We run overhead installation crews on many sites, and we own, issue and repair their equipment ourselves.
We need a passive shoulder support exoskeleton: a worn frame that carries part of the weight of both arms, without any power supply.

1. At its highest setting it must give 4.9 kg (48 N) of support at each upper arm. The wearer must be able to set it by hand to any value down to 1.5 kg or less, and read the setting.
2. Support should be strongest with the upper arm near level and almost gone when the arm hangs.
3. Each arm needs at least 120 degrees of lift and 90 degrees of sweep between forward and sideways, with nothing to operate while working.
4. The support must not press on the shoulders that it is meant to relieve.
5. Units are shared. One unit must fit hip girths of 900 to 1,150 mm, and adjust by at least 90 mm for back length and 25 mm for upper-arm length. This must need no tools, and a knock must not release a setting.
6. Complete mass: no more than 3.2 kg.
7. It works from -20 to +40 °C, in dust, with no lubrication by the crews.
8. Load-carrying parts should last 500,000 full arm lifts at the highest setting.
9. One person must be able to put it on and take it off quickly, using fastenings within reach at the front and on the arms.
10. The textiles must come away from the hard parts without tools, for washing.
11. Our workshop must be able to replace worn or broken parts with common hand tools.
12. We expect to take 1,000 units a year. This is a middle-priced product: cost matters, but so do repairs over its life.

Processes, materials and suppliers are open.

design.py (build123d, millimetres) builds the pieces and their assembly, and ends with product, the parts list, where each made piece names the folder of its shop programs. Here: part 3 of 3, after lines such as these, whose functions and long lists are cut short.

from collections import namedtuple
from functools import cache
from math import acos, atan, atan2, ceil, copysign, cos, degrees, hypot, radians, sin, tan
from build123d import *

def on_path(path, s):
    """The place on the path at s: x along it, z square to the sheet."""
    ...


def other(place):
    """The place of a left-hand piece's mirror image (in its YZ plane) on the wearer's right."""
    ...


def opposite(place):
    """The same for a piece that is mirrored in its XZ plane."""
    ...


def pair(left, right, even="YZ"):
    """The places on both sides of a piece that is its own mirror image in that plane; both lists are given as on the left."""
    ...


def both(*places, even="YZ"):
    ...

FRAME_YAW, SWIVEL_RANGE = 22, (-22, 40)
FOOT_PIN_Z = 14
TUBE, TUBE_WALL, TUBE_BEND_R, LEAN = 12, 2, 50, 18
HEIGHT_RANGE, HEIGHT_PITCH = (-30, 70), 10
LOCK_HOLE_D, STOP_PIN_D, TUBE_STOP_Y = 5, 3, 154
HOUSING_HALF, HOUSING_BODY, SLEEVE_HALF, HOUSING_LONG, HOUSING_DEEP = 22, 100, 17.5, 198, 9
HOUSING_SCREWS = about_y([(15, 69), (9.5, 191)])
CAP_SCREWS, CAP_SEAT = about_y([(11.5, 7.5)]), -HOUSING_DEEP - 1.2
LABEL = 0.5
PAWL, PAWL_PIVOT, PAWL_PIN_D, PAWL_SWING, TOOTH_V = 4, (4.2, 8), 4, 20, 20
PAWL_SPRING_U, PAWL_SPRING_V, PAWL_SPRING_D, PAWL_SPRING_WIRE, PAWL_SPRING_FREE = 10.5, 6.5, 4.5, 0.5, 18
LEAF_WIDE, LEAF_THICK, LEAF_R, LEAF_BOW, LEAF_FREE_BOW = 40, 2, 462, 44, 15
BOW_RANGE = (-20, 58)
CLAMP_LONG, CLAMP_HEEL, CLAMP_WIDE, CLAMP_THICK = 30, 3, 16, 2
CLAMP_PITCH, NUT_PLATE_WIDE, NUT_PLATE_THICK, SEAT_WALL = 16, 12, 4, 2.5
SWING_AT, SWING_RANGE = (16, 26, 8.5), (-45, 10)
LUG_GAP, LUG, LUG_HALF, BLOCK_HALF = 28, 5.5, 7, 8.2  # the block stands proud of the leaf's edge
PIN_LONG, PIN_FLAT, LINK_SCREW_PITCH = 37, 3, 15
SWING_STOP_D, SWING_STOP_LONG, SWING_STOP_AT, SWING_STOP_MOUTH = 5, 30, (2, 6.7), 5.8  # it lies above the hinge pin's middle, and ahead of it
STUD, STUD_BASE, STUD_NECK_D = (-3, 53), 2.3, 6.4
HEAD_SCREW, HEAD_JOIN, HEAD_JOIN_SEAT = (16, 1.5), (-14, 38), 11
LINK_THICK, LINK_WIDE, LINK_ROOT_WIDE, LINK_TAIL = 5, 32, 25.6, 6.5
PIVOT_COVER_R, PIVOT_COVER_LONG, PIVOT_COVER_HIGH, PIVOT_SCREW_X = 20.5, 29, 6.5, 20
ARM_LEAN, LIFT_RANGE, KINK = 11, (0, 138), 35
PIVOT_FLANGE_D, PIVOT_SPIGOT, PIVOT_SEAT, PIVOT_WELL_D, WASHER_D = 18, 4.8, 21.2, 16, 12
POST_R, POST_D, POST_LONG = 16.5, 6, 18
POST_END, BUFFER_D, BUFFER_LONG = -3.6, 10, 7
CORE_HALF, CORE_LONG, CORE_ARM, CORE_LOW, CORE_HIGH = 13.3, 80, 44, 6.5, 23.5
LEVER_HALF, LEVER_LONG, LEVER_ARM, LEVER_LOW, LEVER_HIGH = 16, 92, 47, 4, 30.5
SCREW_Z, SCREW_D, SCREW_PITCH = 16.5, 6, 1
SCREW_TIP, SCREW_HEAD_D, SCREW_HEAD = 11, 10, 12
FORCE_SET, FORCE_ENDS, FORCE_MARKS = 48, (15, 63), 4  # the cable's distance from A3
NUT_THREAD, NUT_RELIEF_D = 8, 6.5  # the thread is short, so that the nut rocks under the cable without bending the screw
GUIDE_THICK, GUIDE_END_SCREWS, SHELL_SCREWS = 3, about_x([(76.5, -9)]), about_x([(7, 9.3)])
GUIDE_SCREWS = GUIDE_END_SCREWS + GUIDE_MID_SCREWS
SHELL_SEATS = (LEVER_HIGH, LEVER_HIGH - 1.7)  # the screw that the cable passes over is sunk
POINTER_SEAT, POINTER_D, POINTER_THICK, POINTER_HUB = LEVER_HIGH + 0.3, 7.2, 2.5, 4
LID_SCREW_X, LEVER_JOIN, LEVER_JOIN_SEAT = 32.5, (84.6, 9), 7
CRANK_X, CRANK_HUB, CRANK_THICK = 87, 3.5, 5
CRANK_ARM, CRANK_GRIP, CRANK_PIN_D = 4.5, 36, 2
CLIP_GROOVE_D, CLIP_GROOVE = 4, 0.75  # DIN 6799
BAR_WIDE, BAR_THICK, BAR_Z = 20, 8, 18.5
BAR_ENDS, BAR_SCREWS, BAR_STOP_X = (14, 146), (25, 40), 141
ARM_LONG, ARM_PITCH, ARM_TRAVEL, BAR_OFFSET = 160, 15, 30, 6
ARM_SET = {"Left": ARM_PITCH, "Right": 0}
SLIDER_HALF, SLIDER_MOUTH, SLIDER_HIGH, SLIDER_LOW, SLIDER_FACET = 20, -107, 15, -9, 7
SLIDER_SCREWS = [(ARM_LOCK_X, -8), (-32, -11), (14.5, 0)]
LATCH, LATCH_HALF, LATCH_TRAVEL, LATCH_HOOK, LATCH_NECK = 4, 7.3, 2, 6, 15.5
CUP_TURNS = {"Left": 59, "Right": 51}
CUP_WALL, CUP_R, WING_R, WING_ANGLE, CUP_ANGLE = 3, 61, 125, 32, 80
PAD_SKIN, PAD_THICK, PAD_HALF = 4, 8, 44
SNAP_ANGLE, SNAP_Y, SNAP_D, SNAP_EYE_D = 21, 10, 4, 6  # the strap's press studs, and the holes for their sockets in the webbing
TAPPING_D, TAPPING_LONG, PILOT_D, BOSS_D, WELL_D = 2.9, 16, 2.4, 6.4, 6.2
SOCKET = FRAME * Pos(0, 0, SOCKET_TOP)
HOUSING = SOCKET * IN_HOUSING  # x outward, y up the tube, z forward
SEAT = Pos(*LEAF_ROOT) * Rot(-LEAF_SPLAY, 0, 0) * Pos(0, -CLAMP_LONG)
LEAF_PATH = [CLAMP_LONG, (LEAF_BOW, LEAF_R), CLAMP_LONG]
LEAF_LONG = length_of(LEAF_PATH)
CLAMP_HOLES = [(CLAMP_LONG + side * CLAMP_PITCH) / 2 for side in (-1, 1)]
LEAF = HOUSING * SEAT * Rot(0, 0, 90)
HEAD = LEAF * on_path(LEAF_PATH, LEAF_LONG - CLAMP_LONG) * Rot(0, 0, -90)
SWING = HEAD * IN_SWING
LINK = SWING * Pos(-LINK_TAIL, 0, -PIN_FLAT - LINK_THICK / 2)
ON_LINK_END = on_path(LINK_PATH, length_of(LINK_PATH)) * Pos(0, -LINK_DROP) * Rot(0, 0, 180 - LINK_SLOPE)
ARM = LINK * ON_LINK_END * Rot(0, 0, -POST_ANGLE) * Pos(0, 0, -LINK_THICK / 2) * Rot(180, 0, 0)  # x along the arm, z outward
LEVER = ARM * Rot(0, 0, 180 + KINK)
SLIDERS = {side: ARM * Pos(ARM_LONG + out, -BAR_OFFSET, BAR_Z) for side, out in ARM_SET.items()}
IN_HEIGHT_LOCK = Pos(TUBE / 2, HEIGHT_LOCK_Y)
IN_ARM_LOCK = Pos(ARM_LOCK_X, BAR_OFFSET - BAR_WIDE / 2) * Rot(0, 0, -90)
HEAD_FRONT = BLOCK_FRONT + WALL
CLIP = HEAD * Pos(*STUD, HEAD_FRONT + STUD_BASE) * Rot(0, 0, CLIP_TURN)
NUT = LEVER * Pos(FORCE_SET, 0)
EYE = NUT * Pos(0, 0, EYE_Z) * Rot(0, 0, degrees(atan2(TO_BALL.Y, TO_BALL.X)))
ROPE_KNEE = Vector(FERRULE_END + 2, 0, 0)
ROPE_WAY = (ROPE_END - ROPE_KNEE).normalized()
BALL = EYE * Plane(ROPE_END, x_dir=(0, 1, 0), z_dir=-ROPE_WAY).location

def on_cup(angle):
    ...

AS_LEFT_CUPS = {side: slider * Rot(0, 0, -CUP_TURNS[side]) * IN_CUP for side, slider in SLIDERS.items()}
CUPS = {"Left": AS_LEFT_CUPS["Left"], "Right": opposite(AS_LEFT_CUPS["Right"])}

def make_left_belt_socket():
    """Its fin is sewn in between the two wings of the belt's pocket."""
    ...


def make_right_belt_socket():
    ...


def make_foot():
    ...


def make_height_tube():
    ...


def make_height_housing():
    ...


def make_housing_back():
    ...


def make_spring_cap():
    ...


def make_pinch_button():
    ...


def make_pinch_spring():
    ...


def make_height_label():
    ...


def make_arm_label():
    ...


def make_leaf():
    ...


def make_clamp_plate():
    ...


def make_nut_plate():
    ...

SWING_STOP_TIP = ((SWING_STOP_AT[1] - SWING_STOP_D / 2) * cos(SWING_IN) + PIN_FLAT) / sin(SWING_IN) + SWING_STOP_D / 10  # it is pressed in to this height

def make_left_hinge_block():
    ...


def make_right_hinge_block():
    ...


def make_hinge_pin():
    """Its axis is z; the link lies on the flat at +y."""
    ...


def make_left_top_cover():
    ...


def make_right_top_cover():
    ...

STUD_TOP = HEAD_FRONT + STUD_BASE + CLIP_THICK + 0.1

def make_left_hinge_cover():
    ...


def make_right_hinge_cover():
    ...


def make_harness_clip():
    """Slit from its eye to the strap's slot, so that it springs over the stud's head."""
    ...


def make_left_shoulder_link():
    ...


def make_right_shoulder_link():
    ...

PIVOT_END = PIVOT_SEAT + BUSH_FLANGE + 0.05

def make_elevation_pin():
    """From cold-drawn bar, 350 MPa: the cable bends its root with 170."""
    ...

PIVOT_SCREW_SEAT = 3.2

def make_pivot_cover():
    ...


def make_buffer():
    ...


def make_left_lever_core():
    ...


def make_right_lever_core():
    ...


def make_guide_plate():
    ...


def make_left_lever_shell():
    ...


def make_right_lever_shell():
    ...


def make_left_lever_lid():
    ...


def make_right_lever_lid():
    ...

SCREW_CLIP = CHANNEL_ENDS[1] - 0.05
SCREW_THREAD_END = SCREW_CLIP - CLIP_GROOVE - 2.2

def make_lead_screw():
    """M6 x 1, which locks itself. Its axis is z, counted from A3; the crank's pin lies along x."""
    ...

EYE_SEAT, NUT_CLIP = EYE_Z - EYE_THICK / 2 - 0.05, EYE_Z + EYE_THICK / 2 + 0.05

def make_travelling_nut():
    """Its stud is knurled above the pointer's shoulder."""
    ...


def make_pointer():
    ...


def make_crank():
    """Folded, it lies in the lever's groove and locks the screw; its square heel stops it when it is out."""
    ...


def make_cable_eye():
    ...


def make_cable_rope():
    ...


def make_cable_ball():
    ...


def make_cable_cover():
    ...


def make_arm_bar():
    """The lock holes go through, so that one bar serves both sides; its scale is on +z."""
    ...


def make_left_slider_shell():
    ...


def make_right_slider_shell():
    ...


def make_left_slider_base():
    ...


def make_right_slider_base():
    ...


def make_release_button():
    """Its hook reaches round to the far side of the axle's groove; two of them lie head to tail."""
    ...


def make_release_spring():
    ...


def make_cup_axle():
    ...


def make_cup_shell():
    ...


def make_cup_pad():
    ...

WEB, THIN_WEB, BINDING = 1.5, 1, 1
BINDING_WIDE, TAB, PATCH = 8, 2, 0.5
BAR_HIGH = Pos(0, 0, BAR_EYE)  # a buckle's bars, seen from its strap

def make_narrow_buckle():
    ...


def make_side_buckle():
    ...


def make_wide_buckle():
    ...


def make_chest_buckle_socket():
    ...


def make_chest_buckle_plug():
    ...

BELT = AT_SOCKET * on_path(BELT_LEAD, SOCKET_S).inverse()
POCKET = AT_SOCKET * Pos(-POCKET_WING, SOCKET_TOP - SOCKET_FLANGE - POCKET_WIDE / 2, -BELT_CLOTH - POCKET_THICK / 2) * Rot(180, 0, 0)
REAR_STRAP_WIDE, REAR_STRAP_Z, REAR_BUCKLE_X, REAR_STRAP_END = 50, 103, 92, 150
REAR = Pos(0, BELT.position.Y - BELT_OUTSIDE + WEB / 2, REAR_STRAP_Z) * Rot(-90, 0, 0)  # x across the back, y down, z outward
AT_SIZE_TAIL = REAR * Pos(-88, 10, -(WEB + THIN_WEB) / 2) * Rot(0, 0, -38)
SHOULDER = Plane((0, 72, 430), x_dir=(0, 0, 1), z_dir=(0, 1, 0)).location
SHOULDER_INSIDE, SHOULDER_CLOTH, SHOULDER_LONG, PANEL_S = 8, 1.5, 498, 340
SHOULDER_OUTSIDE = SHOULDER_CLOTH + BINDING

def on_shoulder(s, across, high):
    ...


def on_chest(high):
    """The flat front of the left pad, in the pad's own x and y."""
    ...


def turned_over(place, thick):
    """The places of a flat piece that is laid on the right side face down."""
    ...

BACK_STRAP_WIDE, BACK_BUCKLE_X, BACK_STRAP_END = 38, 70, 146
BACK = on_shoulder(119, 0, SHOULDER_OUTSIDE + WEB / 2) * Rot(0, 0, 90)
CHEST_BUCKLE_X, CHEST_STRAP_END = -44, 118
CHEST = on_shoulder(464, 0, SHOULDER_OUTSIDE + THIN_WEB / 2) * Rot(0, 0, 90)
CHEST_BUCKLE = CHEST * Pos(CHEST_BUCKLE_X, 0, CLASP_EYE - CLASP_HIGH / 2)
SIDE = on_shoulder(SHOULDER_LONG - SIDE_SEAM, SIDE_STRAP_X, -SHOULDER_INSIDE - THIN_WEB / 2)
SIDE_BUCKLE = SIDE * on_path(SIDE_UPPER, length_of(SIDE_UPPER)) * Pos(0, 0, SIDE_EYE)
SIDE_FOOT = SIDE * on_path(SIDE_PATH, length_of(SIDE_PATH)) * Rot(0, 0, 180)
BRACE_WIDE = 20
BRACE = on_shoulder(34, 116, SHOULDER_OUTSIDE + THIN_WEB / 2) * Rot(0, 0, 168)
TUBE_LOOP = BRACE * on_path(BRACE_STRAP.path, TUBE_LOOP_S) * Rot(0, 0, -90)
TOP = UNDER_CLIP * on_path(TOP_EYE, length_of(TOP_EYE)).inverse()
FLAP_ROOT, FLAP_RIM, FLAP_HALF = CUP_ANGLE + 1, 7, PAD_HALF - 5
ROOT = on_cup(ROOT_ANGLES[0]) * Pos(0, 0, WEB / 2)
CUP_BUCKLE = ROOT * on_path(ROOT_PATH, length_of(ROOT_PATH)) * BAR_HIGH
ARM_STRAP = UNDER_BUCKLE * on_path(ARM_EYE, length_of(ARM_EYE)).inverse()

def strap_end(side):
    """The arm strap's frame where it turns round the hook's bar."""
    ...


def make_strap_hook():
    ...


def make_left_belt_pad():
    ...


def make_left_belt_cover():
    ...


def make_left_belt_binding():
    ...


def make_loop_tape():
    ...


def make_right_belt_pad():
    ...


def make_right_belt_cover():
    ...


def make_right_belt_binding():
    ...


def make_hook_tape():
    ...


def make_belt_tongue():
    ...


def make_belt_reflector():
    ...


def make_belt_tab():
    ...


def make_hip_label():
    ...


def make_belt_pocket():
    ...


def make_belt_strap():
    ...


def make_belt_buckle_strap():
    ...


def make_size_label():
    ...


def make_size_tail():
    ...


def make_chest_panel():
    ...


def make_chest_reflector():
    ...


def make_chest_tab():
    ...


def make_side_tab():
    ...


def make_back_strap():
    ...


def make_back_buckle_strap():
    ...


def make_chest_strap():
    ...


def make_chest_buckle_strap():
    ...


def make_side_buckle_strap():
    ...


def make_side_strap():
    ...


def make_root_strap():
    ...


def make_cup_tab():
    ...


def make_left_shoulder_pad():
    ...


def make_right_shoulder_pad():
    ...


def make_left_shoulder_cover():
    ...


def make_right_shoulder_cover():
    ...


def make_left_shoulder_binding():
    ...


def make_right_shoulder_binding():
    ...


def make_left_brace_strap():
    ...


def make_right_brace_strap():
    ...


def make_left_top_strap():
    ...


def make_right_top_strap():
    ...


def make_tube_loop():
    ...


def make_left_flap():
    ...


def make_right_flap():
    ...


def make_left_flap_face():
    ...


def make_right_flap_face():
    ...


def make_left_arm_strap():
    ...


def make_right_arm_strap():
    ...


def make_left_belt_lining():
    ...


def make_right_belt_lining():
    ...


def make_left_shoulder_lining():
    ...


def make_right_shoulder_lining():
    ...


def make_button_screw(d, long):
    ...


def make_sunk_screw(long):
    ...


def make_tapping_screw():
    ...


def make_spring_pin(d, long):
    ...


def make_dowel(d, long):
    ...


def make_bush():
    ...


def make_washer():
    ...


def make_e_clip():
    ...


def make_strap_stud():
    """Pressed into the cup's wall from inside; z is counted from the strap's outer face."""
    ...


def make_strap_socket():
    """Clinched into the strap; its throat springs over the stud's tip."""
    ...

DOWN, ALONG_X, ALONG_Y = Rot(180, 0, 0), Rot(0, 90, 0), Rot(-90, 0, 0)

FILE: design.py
ROOT_SEAT, HEIGHT_LOCK = HOUSING * SEAT, HOUSING * IN_HEIGHT_LOCK
HINGE_PIN, PIVOT_COVER = SWING * ALONG_Y, LINK * ON_LINK_END * Pos(0, 0, LINK_THICK / 2)
SCREW, CRANK = LEVER * Pos(0, 0, SCREW_Z) * ALONG_X, LEVER * Pos(CRANK_X, 0, SCREW_Z)
UNDER_LEAF = -LEAF_THICK / 2 - CLAMP_THICK
IN_LOCK = Pos(PAWL_SPRING_U, -PAWL_SPRING_V) * ALONG_Y
LATCHES = [Location(), Rot(0, 0, 180)]
CRANK_OUT = 90
CUP_SIDES = [CUPS["Left"], CUPS["Right"]]


def on_sliders(*places, even="YZ"):
    return pair(*([slider * place for place in places] for slider in SLIDERS.values()), even)


if __name__ == "__main__":
    tapping, bush, pawl, e_clip, m3x8, m4x10 = make_tapping_screw(), make_bush(), make_pinch_button(), make_e_clip(), make_button_screw(3,
            8), make_button_screw(4, 10)
    pin_3x12, pawl_spring, clamp_plate, narrow_buckle = make_spring_pin(3, 12), make_pinch_spring(), make_clamp_plate(), make_narrow_buckle()

    def at_each(places, piece):
        return [place * piece for place in places]

    assembly = Compound(children=[
        BELT * make_left_belt_pad(),  # Left belt pad-1
        BELT * make_left_belt_lining(),  # Left belt lining-1
        BELT * make_left_belt_cover(),  # Left belt cover-1
        BELT * make_left_belt_binding(),  # Left belt binding-1
        BELT * make_loop_tape(),  # Loop tape-1
        opposite(BELT) * make_right_belt_pad(),  # Right belt pad-1
        opposite(BELT) * make_right_belt_lining(),  # Right belt lining-1
        opposite(BELT) * make_right_belt_cover(),  # Right belt cover-1
        opposite(BELT) * make_right_belt_binding(),  # Right belt binding-1
        opposite(BELT) * make_hook_tape(),  # Hook tape-1
        opposite(BELT) * make_belt_tongue(),  # Belt tongue-1
        opposite(BELT) * make_belt_reflector(),  # Belt reflector-1
        opposite(BELT) * make_belt_tab(),  # Belt tab-1
        opposite(BELT) * make_hip_label(),  # Hip label-1
        *at_each(both(POCKET, even="XZ"), make_belt_pocket()),  # Belt pocket
        SOCKET * make_left_belt_socket(),  # Left belt socket-1
        other(SOCKET) * make_right_belt_socket(),  # Right belt socket-1
        REAR * Pos(-REAR_STRAP_END, 0) * make_belt_strap(),  # Belt strap-1
        REAR * Pos(REAR_STRAP_END, 0) * Rot(0, 0, 180) * make_belt_buckle_strap(),  # Belt buckle strap-1
        REAR * Pos(REAR_BUCKLE_X, 0) * Rot(0, 0, 180) * BAR_HIGH * make_wide_buckle(),  # Belt buckle-1
        REAR * Pos(0, 0, -WEB / 2 - PATCH) * make_size_label(),  # Size label-1
        AT_SIZE_TAIL * make_size_tail(),  # Size tail-1
        SHOULDER * make_left_shoulder_pad(),  # Left shoulder pad-1
        SHOULDER * make_left_shoulder_lining(),  # Left shoulder lining-1
        SHOULDER * make_left_shoulder_cover(),  # Left shoulder cover-1
        SHOULDER * make_left_shoulder_binding(),  # Left shoulder binding-1
        opposite(SHOULDER) * make_right_shoulder_pad(),  # Right shoulder pad-1
        opposite(SHOULDER) * make_right_shoulder_lining(),  # Right shoulder lining-1
        opposite(SHOULDER) * make_right_shoulder_cover(),  # Right shoulder cover-1
        opposite(SHOULDER) * make_right_shoulder_binding(),  # Right shoulder binding-1
        *at_each(turned_over(on_chest(SHOULDER_CLOTH), BINDING), make_chest_panel()),  # Chest panel
        *at_each(turned_over(on_chest(SHOULDER_OUTSIDE), PATCH), make_chest_reflector()),  # Chest reflector
        *at_each(turned_over(on_shoulder(416, 108, SHOULDER_OUTSIDE) * Rot(0, 0, 9), TAB), make_chest_tab()),  # Chest tab
        *at_each(turned_over(on_shoulder(487, 137, SHOULDER_OUTSIDE), TAB), make_side_tab()),  # Side tab
        BACK * Pos(-BACK_STRAP_END, 0) * make_back_strap(),  # Back strap-1
        BACK * Pos(BACK_STRAP_END, 0) * Rot(0, 0, 180) * make_back_buckle_strap(),  # Back buckle strap-1
        BACK * Pos(BACK_BUCKLE_X, 0) * Rot(0, 0, 180) * BAR_HIGH * narrow_buckle,  # Back buckle-1
        CHEST * Pos(CHEST_STRAP_END, 0) * Rot(0, 0, 180) * make_chest_strap(),  # Chest strap-1
        CHEST * Pos(-CHEST_STRAP_END, 0) * make_chest_buckle_strap(),  # Chest buckle strap-1
        CHEST_BUCKLE * make_chest_buckle_socket(),  # Chest buckle socket-1
        CHEST_BUCKLE * make_chest_buckle_plug(),  # Chest buckle plug-1
        *at_each(both(SIDE, even="XZ"), make_side_buckle_strap()),  # Side buckle strap
        *at_each(both(SIDE_BUCKLE, even="XZ"), make_side_buckle()),  # Side buckle
        *at_each(both(SIDE_FOOT, even="XZ"), make_side_strap()),  # Side strap
        BRACE * make_left_brace_strap(),  # Left brace strap-1
        opposite(BRACE) * make_right_brace_strap(),  # Right brace strap-1
        *at_each(both(TUBE_LOOP * Pos(-BRACE_WIDE / 2, 0, -THIN_WEB), even="XZ"), make_tube_loop()),  # Tube loop
        TOP * make_left_top_strap(),  # Left top strap-1
        opposite(TOP) * make_right_top_strap(),  # Right top strap-1
        *at_each(both(CLIP), make_harness_clip()),  # Harness clip

        *at_each(both(SOCKET, even="XZ"), make_foot()),  # Foot
        *at_each(both(SOCKET), make_height_tube()),  # Height tube
        *at_each(both(SOCKET * Pos(-TUBE / 2, 0, FOOT_PIN_Z) * ALONG_X), pin_3x12),  # Foot pin
        *at_each(both(HOUSING * Pos(-8, TUBE_STOP_Y) * ALONG_X), make_spring_pin(3, 16)),  # Tube stop pin

        *at_each(both(HOUSING), make_height_housing()),  # Height housing
        *at_each(both(HOUSING), make_housing_back()),  # Housing back
        *at_each(both(HOUSING), make_spring_cap()),  # Spring cap
        *at_each(both(HOUSING * Pos(0, 0, HOUSING_DEEP - LABEL)), make_height_label()),  # Height label
        *at_each(both(*(HOUSING * Pos(x, y, -HOUSING_DEEP) * DOWN for x, y in HOUSING_SCREWS)), tapping),  # Housing screw
        *at_each(both(*(HOUSING * Pos(x, y, CAP_SEAT) * DOWN for x, y in CAP_SCREWS)), tapping),  # Cap screw
        *at_each(both(HEIGHT_LOCK, HEIGHT_LOCK * DOWN, even="XY"), pawl),  # Height button
        *at_each(both(HEIGHT_LOCK * IN_LOCK), pawl_spring),  # Height spring
        *at_each(both(LEAF, even="XZ"), make_leaf()),  # Leaf
        *at_each(both(ROOT_SEAT * Pos(0, 0, LEAF_THICK / 2 + SEAT_WALL)), make_nut_plate()),  # Nut plate
        *at_each(both(ROOT_SEAT * Pos(0, 0, UNDER_LEAF), HEAD * Pos(0, 0, UNDER_LEAF)), clamp_plate),  # Clamp plate
        *at_each(both(*(ROOT_SEAT * Pos(0, s, UNDER_LEAF) * DOWN for s in CLAMP_HOLES)), make_button_screw(4, 12)),  # Root screw, thread lock

        HEAD * make_left_hinge_block(),  # Left hinge block-1
        other(HEAD) * make_right_hinge_block(),  # Right hinge block-1
        HEAD * make_left_top_cover(),  # Left top cover-1
        other(HEAD) * make_right_top_cover(),  # Right top cover-1
        HEAD * make_left_hinge_cover(),  # Left hinge cover-1
        other(HEAD) * make_right_hinge_cover(),  # Right hinge cover-1
        *at_each(both(*(HEAD * Pos(0, s, UNDER_LEAF) * DOWN for s in CLAMP_HOLES)), m4x10),  # Tip screw, thread lock
        *at_each(both(*(SWING * Pos(0, way * LUG_GAP / 2) * Rot(way * 90, 0, 0) for way in (1, -1))), bush),  # Hinge bush
        *at_each(both(SWING * Pos(SWING_STOP_TIP - SWING_STOP_LONG, *SWING_STOP_AT) * ALONG_X), make_dowel(SWING_STOP_D, SWING_STOP_LONG)),  # Swing stop pin
        *at_each(both(HEAD * Pos(*STUD, STUD_TOP)), make_button_screw(4, 16)),  # Stud screw, thread lock
        *at_each(both(HEAD * Pos(*HEAD_SCREW, HEAD_FRONT)), m3x8),  # Hinge cover screw
        *at_each(both(HEAD * Pos(*HEAD_JOIN, HEAD_JOIN_SEAT)), tapping),  # Top cover screw

        *at_each(both(HINGE_PIN, even="XY"), make_hinge_pin()),  # Hinge pin
        LINK * make_left_shoulder_link(),  # Left shoulder link-1
        opposite(LINK) * make_right_shoulder_link(),  # Right shoulder link-1
        *at_each(both(*(LINK * Pos(LINK_TAIL, way * LINK_SCREW_PITCH / 2, -LINK_THICK / 2) * DOWN for way in (1, -1))), make_sunk_screw(12)),  # Link screw, thread lock
        *at_each(both(ARM), make_elevation_pin()),  # Elevation pin
        *at_each(both(ARM * Pos(0, 0, -LINK_THICK) * DOWN, ARM * Pos(0, 0, PIVOT_END)), make_washer()),  # Pivot washer
        *at_each(both(ARM * Pos(0, 0, -LINK_THICK - 1) * DOWN, ARM * Pos(0, 0, PIVOT_END + 1)), m4x10),  # Pivot screw, thread lock
        *at_each(both(PIVOT_COVER, even="XZ"), make_pivot_cover()),  # Pivot cover
        *at_each(both(PIVOT_COVER * Pos(PIVOT_SCREW_X, 0, PIVOT_SCREW_SEAT)), m3x8),  # Pivot cover screw

        LEVER * make_left_lever_core(),  # Left lever core-1
        other(LEVER) * make_right_lever_core(),  # Right lever core-1
        LEVER * make_left_lever_shell(),  # Left lever shell-1
        other(LEVER) * make_right_lever_shell(),  # Right lever shell-1
        LEVER * make_left_lever_lid(),  # Left lever lid-1
        other(LEVER) * make_right_lever_lid(),  # Right lever lid-1
        *at_each(both(LEVER * Pos(0, 0, CORE_LOW) * DOWN, LEVER * Pos(0, 0, PIVOT_SEAT)), bush),  # Lever bush
        *at_each(both(ARM * Pos(POST_R, 0, POST_END)), make_dowel(POST_D, POST_LONG)),  # Stop post
        *at_each(both(ARM * Pos(POST_R, 0, POST_END)), make_buffer()),  # Buffer
        *at_each(both(LEVER * Pos(0, 0, CORE_HIGH), even="XZ"), make_guide_plate()),  # Guide plate
        *at_each(both(*(LEVER * Pos(x, y, CORE_HIGH + GUIDE_THICK) for x, y in GUIDE_SCREWS)), m3x8),  # Guide screw, thread lock
        *at_each(both(*(LEVER * Pos(x, y, seat) for (x, y), seat in zip(SHELL_SCREWS, SHELL_SEATS))), make_button_screw(3, 12)),  # Shell screw
        *at_each(both(ARM * Pos(LID_SCREW_X, 0, LEVER_LOW) * DOWN), m3x8),  # Lid screw
        *at_each(both(LEVER * Pos(*LEVER_JOIN, LEVER_JOIN_SEAT) * DOWN), tapping),  # Lever screw
        *at_each(both(ARM * Pos(0, 0, BAR_Z) * DOWN, even="XZ"), make_arm_bar()),  # Arm bar
        *at_each(both(*(ARM * Pos(x, 0, BAR_Z + BAR_THICK / 2) for x in BAR_SCREWS)), make_button_screw(4, 14)),  # Bar screw, thread lock
        *at_each(both(ARM * Pos(BAR_STOP_X, 0, BAR_Z - 6)), pin_3x12),  # Bar stop pin

        *at_each(both(SCREW), make_lead_screw()),  # Lead screw
        *at_each(both(SCREW * Pos(0, 0, SCREW_CLIP - 0.72), even="XZ"), e_clip),  # Screw clip

        *at_each(both(SCREW * Pos(-SCREW_HEAD_D / 2, 0, CRANK_X) * ALONG_X), make_spring_pin(CRANK_PIN_D, SCREW_HEAD_D)),  # Crank pin
        *at_each(pair([CRANK], [CRANK * Rot(0, 0, CRANK_OUT)], even="XY"), make_crank()),  # Crank
        *at_each(both(NUT), make_travelling_nut()),  # Travelling nut
        *at_each(both(NUT * Pos(0, 0, POINTER_SEAT)), make_pointer()),  # Pointer
        *at_each(both(NUT * Pos(0, 0, NUT_CLIP + 0.02), even="XZ"), e_clip),  # Eye clip
        *at_each(both(EYE, even="XZ"), make_cable_eye()),  # Cable eye
        *at_each(both(EYE, even="XZ"), make_cable_rope()),  # Cable
        *at_each(both(BALL), make_cable_ball()),  # Cable ball
        *at_each(both(EYE, even="XZ"), make_cable_cover()),  # Cable cover

        SLIDERS["Left"] * make_left_slider_shell(),  # Left slider shell-1
        other(SLIDERS["Right"]) * make_right_slider_shell(),  # Right slider shell-1
        SLIDERS["Left"] * make_left_slider_base(),  # Left slider base-1
        other(SLIDERS["Right"]) * make_right_slider_base(),  # Right slider base-1
        *at_each([turned_over(slider * Pos(0, 0, SLIDER_LOW), LABEL)[k] for k, slider in enumerate(SLIDERS.values())], make_arm_label()),  # Arm label
        *at_each(on_sliders(Pos(0, 0, SLIDER_LOW) * DOWN), bush),  # Cup bush
        *at_each(on_sliders(*(Pos(x, y, SLIDER_LOW) * DOWN for x, y in SLIDER_SCREWS)), tapping),  # Slider screw
        *at_each(on_sliders(IN_ARM_LOCK, IN_ARM_LOCK * DOWN, even="XY"), pawl),  # Arm button
        *at_each(on_sliders(IN_ARM_LOCK * IN_LOCK), pawl_spring),  # Arm spring
        *at_each(on_sliders(*LATCHES, even="XY"), make_release_button()),  # Release button
        *at_each(on_sliders(*(latch * Pos(0, LATCH_HOOK) * ALONG_Y for latch in LATCHES)), make_release_spring()),  # Release spring

        *at_each(on_sliders(Location()), make_cup_axle()),  # Cup axle
        *at_each(CUP_SIDES, make_cup_shell()),  # Cup shell
        *at_each([cup * on_cup(0) * Pos(0, 0, -CUP_WALL) * DOWN for cup in CUP_SIDES], make_sunk_screw(10)),  # Axle screw, thread lock
        *at_each(CUP_SIDES, make_cup_pad()),  # Cup pad
        *at_each([cup * ROOT for cup in CUP_SIDES], make_root_strap()),  # Root strap
        *at_each([cup * on_cup(SNAP_ANGLE) * Pos(0, way * SNAP_Y, WEB) for cup in CUP_SIDES for way in (1, -1)], make_strap_stud()),  # Strap stud
        *at_each([cup * on_cup(SNAP_ANGLE) * Pos(0, way * SNAP_Y, WEB) for cup in CUP_SIDES for way in (1, -1)], make_strap_socket()),  # Strap socket
        *at_each([cup * CUP_BUCKLE for cup in CUP_SIDES], narrow_buckle),  # Cup buckle
        CUPS["Left"] * on_cup(FLAP_ROOT) * make_left_flap(),  # Left flap-1
        CUPS["Right"] * on_cup(FLAP_ROOT) * make_right_flap(),  # Right flap-1
        CUPS["Left"] * on_cup(FLAP_ROOT) * make_left_flap_face(),  # Left flap face-1
        CUPS["Right"] * on_cup(FLAP_ROOT) * make_right_flap_face(),  # Right flap face-1
        CUPS["Left"] * ARM_STRAP * make_left_arm_strap(),  # Left arm strap-1
        CUPS["Right"] * ARM_STRAP * make_right_arm_strap(),  # Right arm strap-1
        *at_each([strap_end(side) * BAR_HIGH for side in CUPS], make_strap_hook()),  # Strap hook
        *at_each([strap_end(side) * Pos(-14, 0, -WEB / 2 - TAB) for side in CUPS], make_cup_tab()),  # Cup tab
    ])

    # ------------------------------------------------------------ pieces

    LOCKED = {f"{name} screw": f"{name} screw, thread lock" for name in ("Root", "Tip", "Stud", "Link", "Pivot", "Guide", "Bar", "Axle")}

    def made(material, finish, *names, **more):
        return {name: {"folder": name.lower().replace(" ", "_"), "material": material, "finish": finish, **more} for name in names}

    def handed(*names):
        return [f"{side} {name}" for name in names for side in ("Left", "Right")]

    def bought(code, *names, **more):
        return {LOCKED.get(name, name): {"bought": code, **more} for name in names}

    def thread(male, d, start, end):
        return {"male": male, "d": d, "pitch": SCREW_PITCH, "from": list(start), "to": list(end)}

    BLACK, CLOTH, BLUE, YELLOW = "#202124 plastic", "#19191b fabric", "#1e9bd7 plastic", "#d9e021 plastic"
    SPRING_PIN = {"material": "spring steel", "finish": "blackened steel", "flexible": True}
    DOWEL = {"material": "bearing steel 100Cr6", "finish": "steel"}
    BUCKLE = {"material": "acetal (POM)", "finish": "black plastic"}
    CABLE = "steel cable 2 mm, 7 x 19, nylon sheath 3 mm, swaged eye and ball, 2.2 kN"
    pieces = {
        **made("foam", "#26262a fabric", *handed("belt pad", "shoulder pad"), "Cup pad"),
        **made("fabric", "#26262a fabric", *handed("belt lining", "shoulder lining", "flap")),
        **made("fabric", CLOTH, *handed("belt cover", "shoulder cover", "brace strap", "top strap"), "Loop tape",
               "Hook tape", "Belt pocket", "Belt strap", "Belt buckle strap", "Size tail",
               "Back strap", "Back buckle strap", "Chest strap", "Chest buckle strap", "Side strap", "Side buckle strap", "Tube loop", "Root strap"),
        **made("fabric", "#232325 fabric", *handed("belt binding", "shoulder binding"), "Belt tongue", "Chest panel"),
        **made("fabric", "#48484b fabric", "Belt reflector", "Chest reflector"),
        **made("fabric", "#1e9bd7 fabric", "Hip label", "Size label"),
        **made("fabric", "#b9bab2 fabric", *handed("flap face")),
        **made("fabric", "#2a2a38 fabric", *handed("arm strap")),
        **made("PVC", YELLOW, "Belt tab", "Chest tab", "Side tab", "Cup tab"),
        **made("PVC", BLUE, "Height label", "Arm label"),
        **made("acetal (POM)", BLACK, *handed("belt socket"), "Harness clip"),
        **made("PA6-GF30 V0", BLACK, "Height housing", "Housing back", "Spring cap", "Cup shell",
               *handed("top cover", "hinge cover", "slider shell", "slider base")),
        **made("PA6", BLACK, "Pivot cover", *handed("lever shell", "lever lid")),
        **made("PA6-GF30", BLUE, "Release button", "Crank", "Pointer"),
        **made("PA6-GF30", BLUE, "Height button", "Arm button", folder="pinch_button"),
        **made("TPU", "black rubber", "Buffer", "Cable cover"),
        **made("aluminium 6061-T6", "aluminium", "Height tube", *handed("hinge block", "lever core", "shoulder link")),
        **made("aluminium 6063-T6", "aluminium", "Arm bar"),
        **made("spring steel", "#8e8a84 paint", "Leaf"),
        **made("stainless steel 303", "stainless steel", "Foot", "Hinge pin", "Elevation pin", "Cup axle"),
        **made("stainless steel 303", "stainless steel", "Lead screw", threads=[thread(True, SCREW_D, (0, 0, SCREW_TIP), (0, 0, SCREW_THREAD_END))]),
        **made("brass C360", "brass", "Travelling nut", threads=[thread(False, SCREW_D, (-NUT_THREAD / 2, 0, SCREW_Z), (NUT_THREAD / 2, 0, SCREW_Z))]),
        **made("stainless steel 304", "stainless steel", "Nut plate", "Clamp plate", "Guide plate", "Release spring"),
        **made("stainless steel 304", "stainless steel", "Height spring", "Arm spring", folder="pinch_spring"),
        **bought(f"TAPPING {TAPPING_D}x{TAPPING_LONG}", "Housing screw", "Cap screw", "Top cover screw",
                 "Lever screw", "Slider screw", finish="blackened steel"),
        **bought("ISO7380 M3x8", "Hinge cover screw", "Pivot cover screw", "Guide screw", "Lid screw", finish="stainless steel"),
        **bought("ISO7380 M3x12", "Shell screw", finish="stainless steel"),
        **bought("ISO7380 M4x10", "Tip screw", "Pivot screw", finish="stainless steel"),
        **bought("ISO7380 M4x12", "Root screw", finish="stainless steel"),
        **bought("ISO7380 M4x14", "Bar screw", finish="stainless steel"),
        **bought("ISO7380 M4x16", "Stud screw", finish="stainless steel"),
        **bought("ISO10642 M4x10", "Axle screw", finish="stainless steel"),
        **bought("ISO10642 M4x12 10.9", "Link screw", finish="zinc steel"),  # tightened to 3 N m
        **bought(f"hardened dowel pin {SWING_STOP_D} m6 x {SWING_STOP_LONG}, steel, ISO 8734", "Swing stop pin", grams=4.62, **DOWEL),
        **bought(f"hardened dowel pin {POST_D} m6 x {POST_LONG}, steel, ISO 8734", "Stop post", grams=4, **DOWEL),
        **bought(f"DIN6799 {CLIP_GROOVE_D}", "Screw clip", "Eye clip"),
        **bought("press fastener 12 mm, stud for a 3 mm wall, stainless steel", "Strap stud", material="stainless steel", finish="stainless steel", grams=1),
        **bought("press fastener 12 mm, socket with ring spring, stainless steel", "Strap socket",
                 material="stainless steel", finish="stainless steel", grams=2),
        **bought("slotted spring pin ISO 8752 3 x 12, heavy duty, 6.32 kN", "Foot pin", "Bar stop pin", grams=0.39, **SPRING_PIN),
        **bought("slotted spring pin ISO 8752 3 x 16, heavy duty, 6.32 kN", "Tube stop pin", grams=0.53, **SPRING_PIN),
        **bought("slotted spring pin ISO 8752 2 x 10, heavy duty, 2.82 kN", "Crank pin", grams=0.15, **SPRING_PIN),
        **bought("large or penny washer ISO7093 M4, 12 x 1, zinc steel", "Pivot washer", material="mild steel", finish="zinc steel", grams=0.77),
        **bought("flanged plain bush 8 x 10 x 5.5, flange 15, plastic", "Hinge bush", "Lever bush", "Cup bush",
                 material="filled pa6 with solid lubricant", finish="dark grey plastic", grams=0.37),
        **bought("ladder buckle 25 mm, acetal, black", "Side buckle", grams=3, **BUCKLE),
        **bought("ladder buckle 38 mm, acetal, black", "Back buckle", "Cup buckle", grams=4, **BUCKLE),
        **bought("ladder buckle 50 mm, acetal, black", "Belt buckle", grams=5, **BUCKLE),
        **bought("strap hook 38 mm, acetal, black", "Strap hook", grams=4, **BUCKLE),
        **bought("side-release buckle 20 mm, acetal, black", "Chest buckle socket", "Chest buckle plug", grams=2, **BUCKLE),
        **bought(CABLE, "Cable eye", "Cable ball", material="stainless steel", finish="stainless steel", grams=4.5),
        **bought(CABLE, "Cable", material="stainless steel", finish="#9a9a94 plastic", grams=5, flexible=True),
    }

    # ------------------------------------------------------------ one frame; the right is the left's mirror image

    EACH = {"Housing screw": len(HOUSING_SCREWS), "Guide screw": len(GUIDE_SCREWS), "Shell screw": len(SHELL_SCREWS), "Slider screw": len(SLIDER_SCREWS),
            **dict.fromkeys(("Cap screw", "Height button", "Clamp plate", "Root screw", "Tip screw", "Hinge bush",
                             "Link screw", "Pivot washer", "Pivot screw", "Lever bush", "Bar screw",
                             "Arm button", "Release button", "Release spring", "Strap stud", "Strap socket"), 2)}
    bodies, joins, joints, stops, loops, couples, springs, bends, slings, tools, frame_steps, harness_steps = {"harness": []}, *([] for _ in range(11))

    for side, hand in (("Left", 1), ("Right", -1)):
        def of(*names):
            """This side's copies; a name in small letters is a handed piece, and (name, k) one of several."""
            found = []
            for name, *which in (name if isinstance(name, tuple) else (name,) for name in names):
                count = EACH.get(name, 1)
                found += [f"{side} {name}-1"] if name.islower() else [f"{LOCKED.get(name, name)}-{k + count * (hand < 0)}"
                        for k in which or range(1, count + 1)]
            return found

        def its(name):
            return name if name == "harness" else f"{side.lower()} {name}"

        def at(place, *point):
            x, y, z = (place * Pos(*point or (0, 0, 0))).position
            return [hand * x, y, z]

        def way(place, *vector):
            return [b - a for a, b in zip(at(place), at(place, *vector))]

        def hinge(name, on, moves, place, axis, span=None, **more):
            joints.append({"name": its(name), "type": "hinge", "on": its(on), "moves": its(moves), "at": at(place),
                           "axis": [hand * v for v in way(place, *axis)], **({"range": list(span)} if span else {}), **more})

        def slide(name, on, moves, place, axis, span, between, **more):
            joints.append({"name": its(name), "type": "slide", "on": its(on), "moves": its(moves),
                           "at": at(place), "axis": way(place, *axis), "range": list(span), **more})
            stops.extend({"joint": its(name), "at": end, "between": of(*between)} for end in span)

        def put(names, place=None, *vector, **more):
            """A step of the order; the vector is the way out, as long as the travel."""
            copies = [f"@{its(names[1:])}"] if names[0] == "@" else of(*names) if isinstance(names, list) else of(names)
            return {"put": copies, **({"from": way(place, *Vector(*vector).normalized()), "travel": Vector(*vector).length} if vector else {}), **more}

        def group(name, *steps):
            return {"group": its(name), "steps": list(steps)}

        def pinch_lock(name, body, lock, button, spring):
            """Two rocking buttons and the spring between them. Gives what frees the slide, and the steps of the order."""
            steps = []
            for k, place in enumerate((lock, lock * DOWN), 1):
                bodies[its(f"{name} button {k}")] = of((button, k))
                hinge(f"{name} pinch {k}", body, f"{name} button {k}", place * Pos(*PAWL_PIVOT), (0, 0, -1), (0, PAWL_SWING))
                pinched = {"at": joints[-1]["at"], "axis": joints[-1]["axis"], "angle": PAWL_SWING - 1}  # so it is laid in, and then rocked into its hole
                steps.append(put((button, k), lock, 0, 0, 20, turn=pinched))
            springs.append({"copy": of(spring)[0], "from": [its(f"{name} button 2"), at(lock, PAWL_SPRING_U, -PAWL_SPRING_V)],
                            "to": [its(f"{name} button 1"), at(lock, PAWL_SPRING_U, PAWL_SPRING_V)]})
            return {its(f"{name} pinch {k}"): PAWL_SWING for k in (1, 2)}, [*steps, put(spring, lock, 0, 0, 20)]

        slider, cup = SLIDERS[side], AS_LEFT_CUPS[side]
        arm_bay, latches = slider * IN_ARM_LOCK, [slider * latch for latch in LATCHES]
        bodies.update({its(name): of(*copies) for name, copies in {
            "tube": ["Foot", "Height tube", "Foot pin", "Tube stop pin"],
            "housing": ["Height housing", "Housing back", "Spring cap", "Height label", "Housing screw",
                        "Cap screw", "Height spring", "Nut plate", ("Clamp plate", 1), "Root screw"],
            "head": ["Leaf", "top strap", "hinge block", "top cover", "hinge cover", ("Clamp plate", 2), "Tip screw",
                     "Hinge bush", "Swing stop pin", "Stud screw", "Hinge cover screw", "Top cover screw", "Harness clip"],
            "link": ["Hinge pin", "shoulder link", "Link screw", "Elevation pin",
                     "Pivot washer", "Pivot screw", "Pivot cover", "Pivot cover screw"],
            "arm": ["lever core", "lever shell", "lever lid", "Lever bush", "Stop post", "Buffer", "Guide plate", "Guide screw",
                    "Shell screw", "Lid screw", "Lever screw", "Arm bar", "Bar screw", "Bar stop pin"],
            "lead screw": ["Lead screw", "Screw clip", "Crank pin"],
            "crank": ["Crank"],
            "nut": ["Travelling nut", "Pointer", "Eye clip"],
            "cable eye": ["Cable eye", "Cable cover"],
            "cable ball": ["Cable ball", "Cable"],
            "slider": ["slider shell", "slider base", "Arm label", "Cup bush", "Slider screw", "Arm spring", "Release spring"],
            "release button 1": [("Release button", 1)],
            "release button 2": [("Release button", 2)],
            "cup": ["Cup axle", "Cup shell", "Axle screw", "Cup pad", "Root strap", "Strap stud", "Strap socket",
                    "Cup buckle", "flap", "flap face", "arm strap", "Strap hook", "Cup tab"],
        }.items()})

        joins += [[*of(a, b), how] for a, b, how in [
            ("belt cover", "belt pad", "glue"), ("belt lining", "belt pad", "glue"), ("belt binding", "belt cover", "sew"),
            ("Belt pocket", "belt cover", "sew"), ("belt socket", "Belt pocket", "sew"),
            ("shoulder cover", "shoulder pad", "glue"), ("shoulder lining", "shoulder pad", "glue"), ("shoulder binding", "shoulder cover", "sew"),
            ("Chest panel", "shoulder cover", "sew"), ("Chest reflector", "Chest panel", "sew"),
            ("Chest tab", "Chest panel", "sew"), ("Side tab", "Chest panel", "sew"),
            ("Side buckle strap", "shoulder lining", "sew"), ("Side buckle strap", "Side buckle", "sew"),
            ("Side strap", "belt lining", "sew"),
            ("brace strap", "shoulder binding", "sew"), ("brace strap", "belt lining", "sew"),
            ("Tube loop", "brace strap", "sew"), ("top strap", "shoulder cover", "sew"),
            ("top strap", "Harness clip", "sew"), ("Harness clip", "Stud screw", "snap"),
            ("Foot pin", "Foot", "press"), ("Foot pin", "Height tube", "press"),
            ("Tube stop pin", "Height tube", "press"), ("Height label", "Height housing", "glue"),
            ("Leaf", ("Clamp plate", 1), "clamp"), ("Leaf", ("Clamp plate", 2), "clamp"),
            (("Hinge bush", 1), "hinge block", "press"), (("Hinge bush", 2), "hinge block", "press"), ("Swing stop pin", "hinge block", "press"),
            (("Lever bush", 1), "lever core", "press"), (("Lever bush", 2), "lever core", "press"),
            ("Stop post", "lever core", "press"), ("Buffer", "Stop post", "press"),
            ("Bar stop pin", "Arm bar", "press"), ("Crank pin", "Lead screw", "press"),
            ("Pointer", "Travelling nut", "press"), ("Cable cover", "Cable eye", "press"),
            ("Cup bush", "slider base", "press"), ("Arm label", "slider base", "glue"),
            ("Cup pad", "Cup shell", "press"), ("flap", "Cup pad", "glue"), ("flap face", "flap", "sew"), ("Root strap", "Cup buckle", "sew"),
            ("arm strap", "Cup buckle", "sew"), ("arm strap", "Strap hook", "sew"), ("Cup tab", "arm strap", "sew"),
            *(join for k in (1, 2) for join in ((("Strap stud", k), "Cup shell", "press"), (("Strap socket", k), "Root strap", "press"),
                                                (("Strap socket", k), ("Strap stud", k), "snap")))]]
        slings.append([*of("top strap"), "harness", its("head")])

        # Either button of a pinch lock holds the slide; both must be pinched to free it.
        height_free, height_lock = pinch_lock("height", "housing", HEIGHT_LOCK, "Height button", "Height spring")
        arm_free, arm_lock = pinch_lock("arm", "slider", arm_bay, "Arm button", "Arm spring")
        folded = (0, CRANK_OUT) if hand > 0 else (-CRANK_OUT, 0)
        travel = [end - FORCE_SET for end in FORCE_ENDS]
        # The straps end the swivel's range; unclipped, the frame turns on, and lifts out after half a turn
        hinge("swivel", "harness", "tube", SOCKET, (0, 0, 1), SWIVEL_RANGE, holds_by="hand")
        slide("height", "tube", "housing", HOUSING, (0, 1, 0), HEIGHT_RANGE, ["Housing back", "Tube stop pin"],
              after=height_free, holds_by=of(("Height button", 1), "Height tube"))
        # The leaf bends all along
        hinge("bow", "housing", "head", LEAF * on_path(LEAF_PATH, LEAF_LONG / 2), (0, -1, 0), BOW_RANGE, flexes=of("Leaf")[0])
        hinge("swing", "head", "link", SWING, (0, 1, 0), SWING_RANGE, holds_by="hand")
        beside_body = {its("swivel"): 35, its("swing"): -42, its("cup tilt"): -70}
        hinge("shoulder", "link", "arm", ARM, (0, 0, 1), LIFT_RANGE, holds_by="hand", after=beside_body)
        hinge("crank fold", "lead screw", "crank", CRANK, (0, 0, 1), folded, holds_by=of("Crank", "Crank pin"))
        hinge("crank turn", "arm", "lead screw", SCREW, (0, 0, -hand), [360 * end / SCREW_PITCH for end in travel],
              after={its("crank fold"): folded[1], its("shoulder"): 35})
        slide("force", "arm", "nut", NUT, (1, 0, 0), travel, ["Travelling nut", "Guide plate"])
        hinge("cable swivel", "nut", "cable eye", EYE, (0, 0, 1))
        # The cable also bends over the lever's shell and its guide
        hinge("cable bend", "cable eye", "cable ball", EYE * Pos(ROPE_KNEE + ROPE_WAY * 15), (0, 1, 0), (-20, 20), flexes=of("Cable")[0])
        slide("arm length", "arm", "slider", slider, (1, 0, 0), (-ARM_SET[side], ARM_TRAVEL - ARM_SET[side]),
              ["slider shell", "Bar stop pin"], after=arm_free, holds_by=of(("Arm button", 2), "Arm bar"))
        hinge("cup tilt", "slider", "cup", slider, (0, 0, 1), holds_by="hand", after={its("shoulder"): 45})
        for k, latch in enumerate(latches, 1):
            slide(f"release {k}", "slider", f"release button {k}", latch, (0, -1, 0), (0, LATCH_TRAVEL), [("Release button", k), "slider shell"])
            springs.append({"copy": of(("Release spring", k))[0], "from": [its(f"release button {3 - k}"), at(latch, 0, LATCH_HOOK)],
                            "to": [its(f"release button {k}"), at(latch, 0, LATCH_NECK)]})
        stops += [{"joint": its("swing"), "at": end, "between": of("shoulder link", stop)} for end, stop in zip(SWING_RANGE, ("Swing stop pin", "hinge block"))]
        stops += [{"joint": its("shoulder"), "at": end, "between": of("Buffer", "shoulder link")} for end in LIFT_RANGE]
        loops.append({"between": [its("cable ball"), its("housing")], "type": "ball", "at": at(BALL)})
        couples.append({"follows": its("force"), "drive": its("crank turn"), "ratio": SCREW_PITCH / 360, "between": of("Travelling nut", "Lead screw")})
        springs.append({"copy": of("Leaf")[0], "from": [its("housing"), at(LEAF)], "to": [its("head"), at(LEAF * on_path(LEAF_PATH, LEAF_LONG))]})
        bends += [of(strap, name) for strap in ("Tube loop", "brace strap")
                  for name in ("Height tube", "Height housing", "Housing back", "Spring cap", "Leaf")]
        bends += [of("Cable", "lever shell"), *([*of("brace strap"), screw] for screw in of("Housing screw"))]
        tools.append({"on": of("Cup shell")[0], "at": at(cup * on_cup(90), 0, 0, -PAD_THICK), "payload_kg": 4.9})

        frame_steps += [
            group("tube", put("Height tube"), put("Foot", SOCKET, 0, 0, -30), put("Foot pin", SOCKET, 20, 0, 0),
                  put("Tube stop pin", HOUSING, 20, 0, 0)),
            group("latch", put(("Release button", 1)), put(("Release button", 2), slider, 0, 0, 15), put("Release spring", slider, 0, 0, 15)),
            group("arm", put("lever core"), put(("Lever bush", 1), LEVER, 0, 0, -10), put(("Lever bush", 2), LEVER, 0, 0, 15),
                  put("Stop post", LEVER, 0, 0, -15), put("Buffer", LEVER, 0, 0, -12),
                  put("Travelling nut", LEVER, 0, 0, 20), put("Lead screw", LEVER, 80, 0, 0), put("Screw clip", LEVER, 0, 0, 20),
                  put("Crank", LEVER, 45, 0, 0), put("Crank pin", LEVER, 0, 0, 20),
                  put("Guide plate", LEVER, 0, 0, 25), put("Guide screw", LEVER, 0, 0, 15), put("Arm bar", ARM, 0, 0, 15),
                  put("Bar screw", ARM, 0, 0, 20), put("Bar stop pin", ARM, 0, 0, 20),
                  put("lever lid", LEVER, 0, 0, -25), put("Lid screw", LEVER, 0, 0, -15),
                  put("slider base", slider, 0, 0, -20), put("Cup bush", slider, 0, 0, -10),
                  put("Arm label", slider, 0, 0, -10), *arm_lock, put("@latch", slider, 0, 0, 20),
                  put("slider shell", slider, 0, 0, 25), put("Slider screw", slider, 0, 0, -20)),
            group("bow", put("hinge block"), put("Swing stop pin", SWING, 30, 0, 0),
                  *(put(("Hinge bush", k), path=[way(SWING, 0, y, 0), way(SWING, 25, 0, 0)]) for k, y in ((1, -7), (2, 7))),
                  put("Hinge pin", SWING, 0, 45, 0), put("shoulder link", SWING, 0, 0, -12), put("Link screw", SWING, 0, 0, -20),
                  put("Elevation pin", ARM, 0, 0, 20), put(("Pivot washer", 1), ARM, 0, 0, -10), put(("Pivot screw", 1), ARM, 0, 0, -15),
                  put("Pivot cover", ARM, 0, 0, -15), put("Pivot cover screw", ARM, 0, 0, -15),
                  put("Leaf", HEAD, 0, 0, -15), put(("Clamp plate", 2), HEAD, 0, 0, -15), put("Tip screw", HEAD, 0, 0, -15),
                  put("top cover", HEAD, 0, 0, -15), put("hinge cover", HEAD, 0, 0, 30),
                  put(["Hinge cover screw", "Top cover screw", "Stud screw"], HEAD, 0, 0, 30),
                  put("@arm", ARM, 0, 0, 30), put(("Pivot washer", 2), ARM, 0, 0, 12), put(("Pivot screw", 2), ARM, 0, 0, 18),
                  put("lever shell", LEVER, 0, 0, 32), put("Shell screw", LEVER, 0, 0, 18),
                  put("Lever screw", LEVER, 0, 0, -20), put("Pointer", LEVER, 0, 0, 18)),
            group("frame", put("Housing back"), put("Nut plate", HOUSING, 0, 0, 25), put("@tube", HOUSING, 0, 0, 20), *height_lock,
                  put(["Cable eye", "Cable", "Cable ball"], HOUSING, 0, 0, 15),
                  put("Height housing", HOUSING, 0, 0, 14), put("Housing screw", HOUSING, 0, 0, -17), put("Height label", HOUSING, 0, 0, 10),
                  put("@bow", ROOT_SEAT, 0, 0, -10, aside=dict.fromkeys(of("Cable eye", "Cable"), way(EYE, 0, 0, 20))),
                  put(("Clamp plate", 1), ROOT_SEAT, 0, 0, -15), put("Root screw", ROOT_SEAT, 0, 0, -20),
                  put("Spring cap", HOUSING, 0, 0, -25), put("Cap screw", HOUSING, 0, 0, -25),
                  put("Eye clip", NUT, -15, 0, 0), put("Cable cover", EYE, 0, 0, 18)),
            put("@frame", SOCKET, 0, 0, 45, turn={"at": at(SOCKET), "axis": [0, 0, -hand], "angle": 180}),
            group("cup straps", put("Cup buckle"), *(put(name, in_place="threaded") for name in ("Root strap", "arm strap")),
                  put("Strap socket", cup * on_cup(SNAP_ANGLE), 0, 0, 12)),
            group("cup", put("Cup shell"), put("Cup axle", slider, 0, 0, 15), put("Axle screw", slider, 0, 0, -15),
                  put("Strap stud", cup * on_cup(SNAP_ANGLE), 0, 0, -12),
                  put("@cup straps", cup * on_cup(SNAP_ANGLE), 0, 0, 12), put("Cup pad", cup, 0, 0, -25),
                  *(put(name, in_place="threaded") for name in ("flap", "flap face")),
                  put("Strap hook", cup, 0, 45, 0), put("Cup tab", cup, 0, 45, 0)),
            put("@cup", slider, 0, 0, -20, aside={copy: way(latch, 0, -LATCH_TRAVEL, 0) for copy, latch in zip(of("Release button"), latches)})]
        harness_steps += [
            group("shoulder pad", put("shoulder pad"), *(put(name, SHOULDER, 0, 100, 0) for name in ("shoulder lining", "shoulder cover", "shoulder binding")),
                  *(put(name, on_chest(0), 0, 0, 10) for name in ("Chest panel", "Chest reflector", "Chest tab", "Side tab"))),
            put("@shoulder pad", SHOULDER, 320, 0, 0),
            group("side straps", put("Side buckle"), *(put(name, in_place="threaded") for name in ("Side buckle strap", "Side strap"))),
            put("@side straps", SIDE, 0, -60, 0), *(put(name, in_place="threaded") for name in ("brace strap", "Tube loop")),
            put("Harness clip", CLIP, 0, 0, 12), put("top strap", in_place="threaded")]

    # ------------------------------------------------------------ what the two sides share

    joins += [[f"{a}-1", f"{b}-1", how] for a, b, how in [
        ("Loop tape", "Left belt cover", "sew"), ("Hook tape", "Right belt cover", "sew"),
        ("Belt tongue", "Right belt cover", "sew"), ("Belt reflector", "Belt tongue", "sew"),
        ("Belt tab", "Belt tongue", "sew"), ("Hip label", "Right belt lining", "sew"), ("Belt strap", "Right belt binding", "sew"),
        ("Belt buckle strap", "Left belt binding", "sew"),
        ("Belt buckle strap", "Belt buckle", "sew"), ("Size label", "Belt strap", "sew"), ("Size tail", "Belt strap", "sew"),
        ("Back strap", "Right shoulder binding", "sew"), ("Back buckle strap", "Left shoulder binding", "sew"), ("Back buckle strap", "Back buckle", "sew"),
        ("Chest strap", "Left shoulder binding", "sew"), ("Chest buckle strap", "Right shoulder binding", "sew"),
        ("Chest buckle strap", "Chest buckle socket", "sew")]]

    def laid(*names):
        return [{"put": [name], "from": [0, 0, 1], "travel": 140} for name in names]

    def buckled(name, back, *buckle):
        """Both straps are threaded on their buckle, then sewn on."""
        straps = [{"put": [f"{name} {strap}-1"], "in_place": "threaded"} for strap in ("buckle strap", "strap")]
        return [{"group": f"{name} straps", "steps": [{"put": [f"{part}-1" for part in buckle]}, *straps]},
                {"put": [f"@{name} straps"], "from": [0, back, 0], "travel": 12}]

    belt_steps = [{"put": ["Left belt pad-1"]}, *laid(*(f"{name}-1" for name in (
        "Left belt lining", "Left belt cover", "Left belt binding", "Loop tape", "Hook tape", "Right belt cover", "Right belt pad",
        "Right belt lining", "Right belt binding", "Belt tongue", "Belt reflector", "Belt tab", "Hip label"))),
        *laid("Belt pocket-1", "Belt pocket-2", "Left belt socket-1", "Right belt socket-1"),
                  *buckled("Belt", 1, "Belt buckle"), *laid("Size label-1", "Size tail-1")]

    def move(seconds, **left_and_right):
        return {"move": {f"{side} {name.replace('_', ' ')}": value for name, values in left_and_right.items()
                         for side, value in zip(("left", "right"), values)}, "seconds": seconds}

    # There is no supply, motor, board or sensor: the wearer moves every axis, and the two leaves give the support.
    product = {
        "name": "Skelex 360-XFR passive shoulder-support exoskeleton",
        "yearly": 1000,
        "pieces": pieces,
        "bodies": bodies,
        "joins": joins,
        "joints": joints,
        "stops": stops,
        "loops": loops,
        "couples": couples,
        "springs": springs,
        "slings": slings,
        "bends": bends,
        "drives": [],
        "tools": tools,
        "order": belt_steps + frame_steps + harness_steps + buckled("Back", 1, "Back buckle") + buckled("Chest",
                -1, "Chest buckle socket", "Chest buckle plug"),
        "show": [move(1.6, shoulder=(92, 92), swing=(-28, -28), swivel=(30, 30), cup_tilt=tuple(CUP_TURNS.values())),
                 move(1.2, shoulder=(42, 42), swing=(-36, -36), swivel=(2, 2)),
                 move(1.2, shoulder=(10, 68), swing=(2, -24), swivel=(12, 20)),
                 move(1.2, shoulder=(68, 10), swing=(-24, 2), swivel=(20, 12)),
                 move(1.2, shoulder=(0, 0), swing=(0, 0), swivel=(0, 0), cup_tilt=(0, 0))],
        "stands": False,  # it is worn
        "spec": {"grams": 2850, "size": [640, None, 850], "celsius": [-20, 40],
                 "loads": [{"on": f"Cup shell-{k}", "newtons": 48, "way": [0, 0, -1]} for k in (1, 2)],
                 "work": [{"drive": f"{side} crank turn", "by": "finger", "out": f"{side} force", "travel": FORCE_ENDS[1] - FORCE_ENDS[0], "newtons": 160}
                          for side in ("left", "right")]},
    }
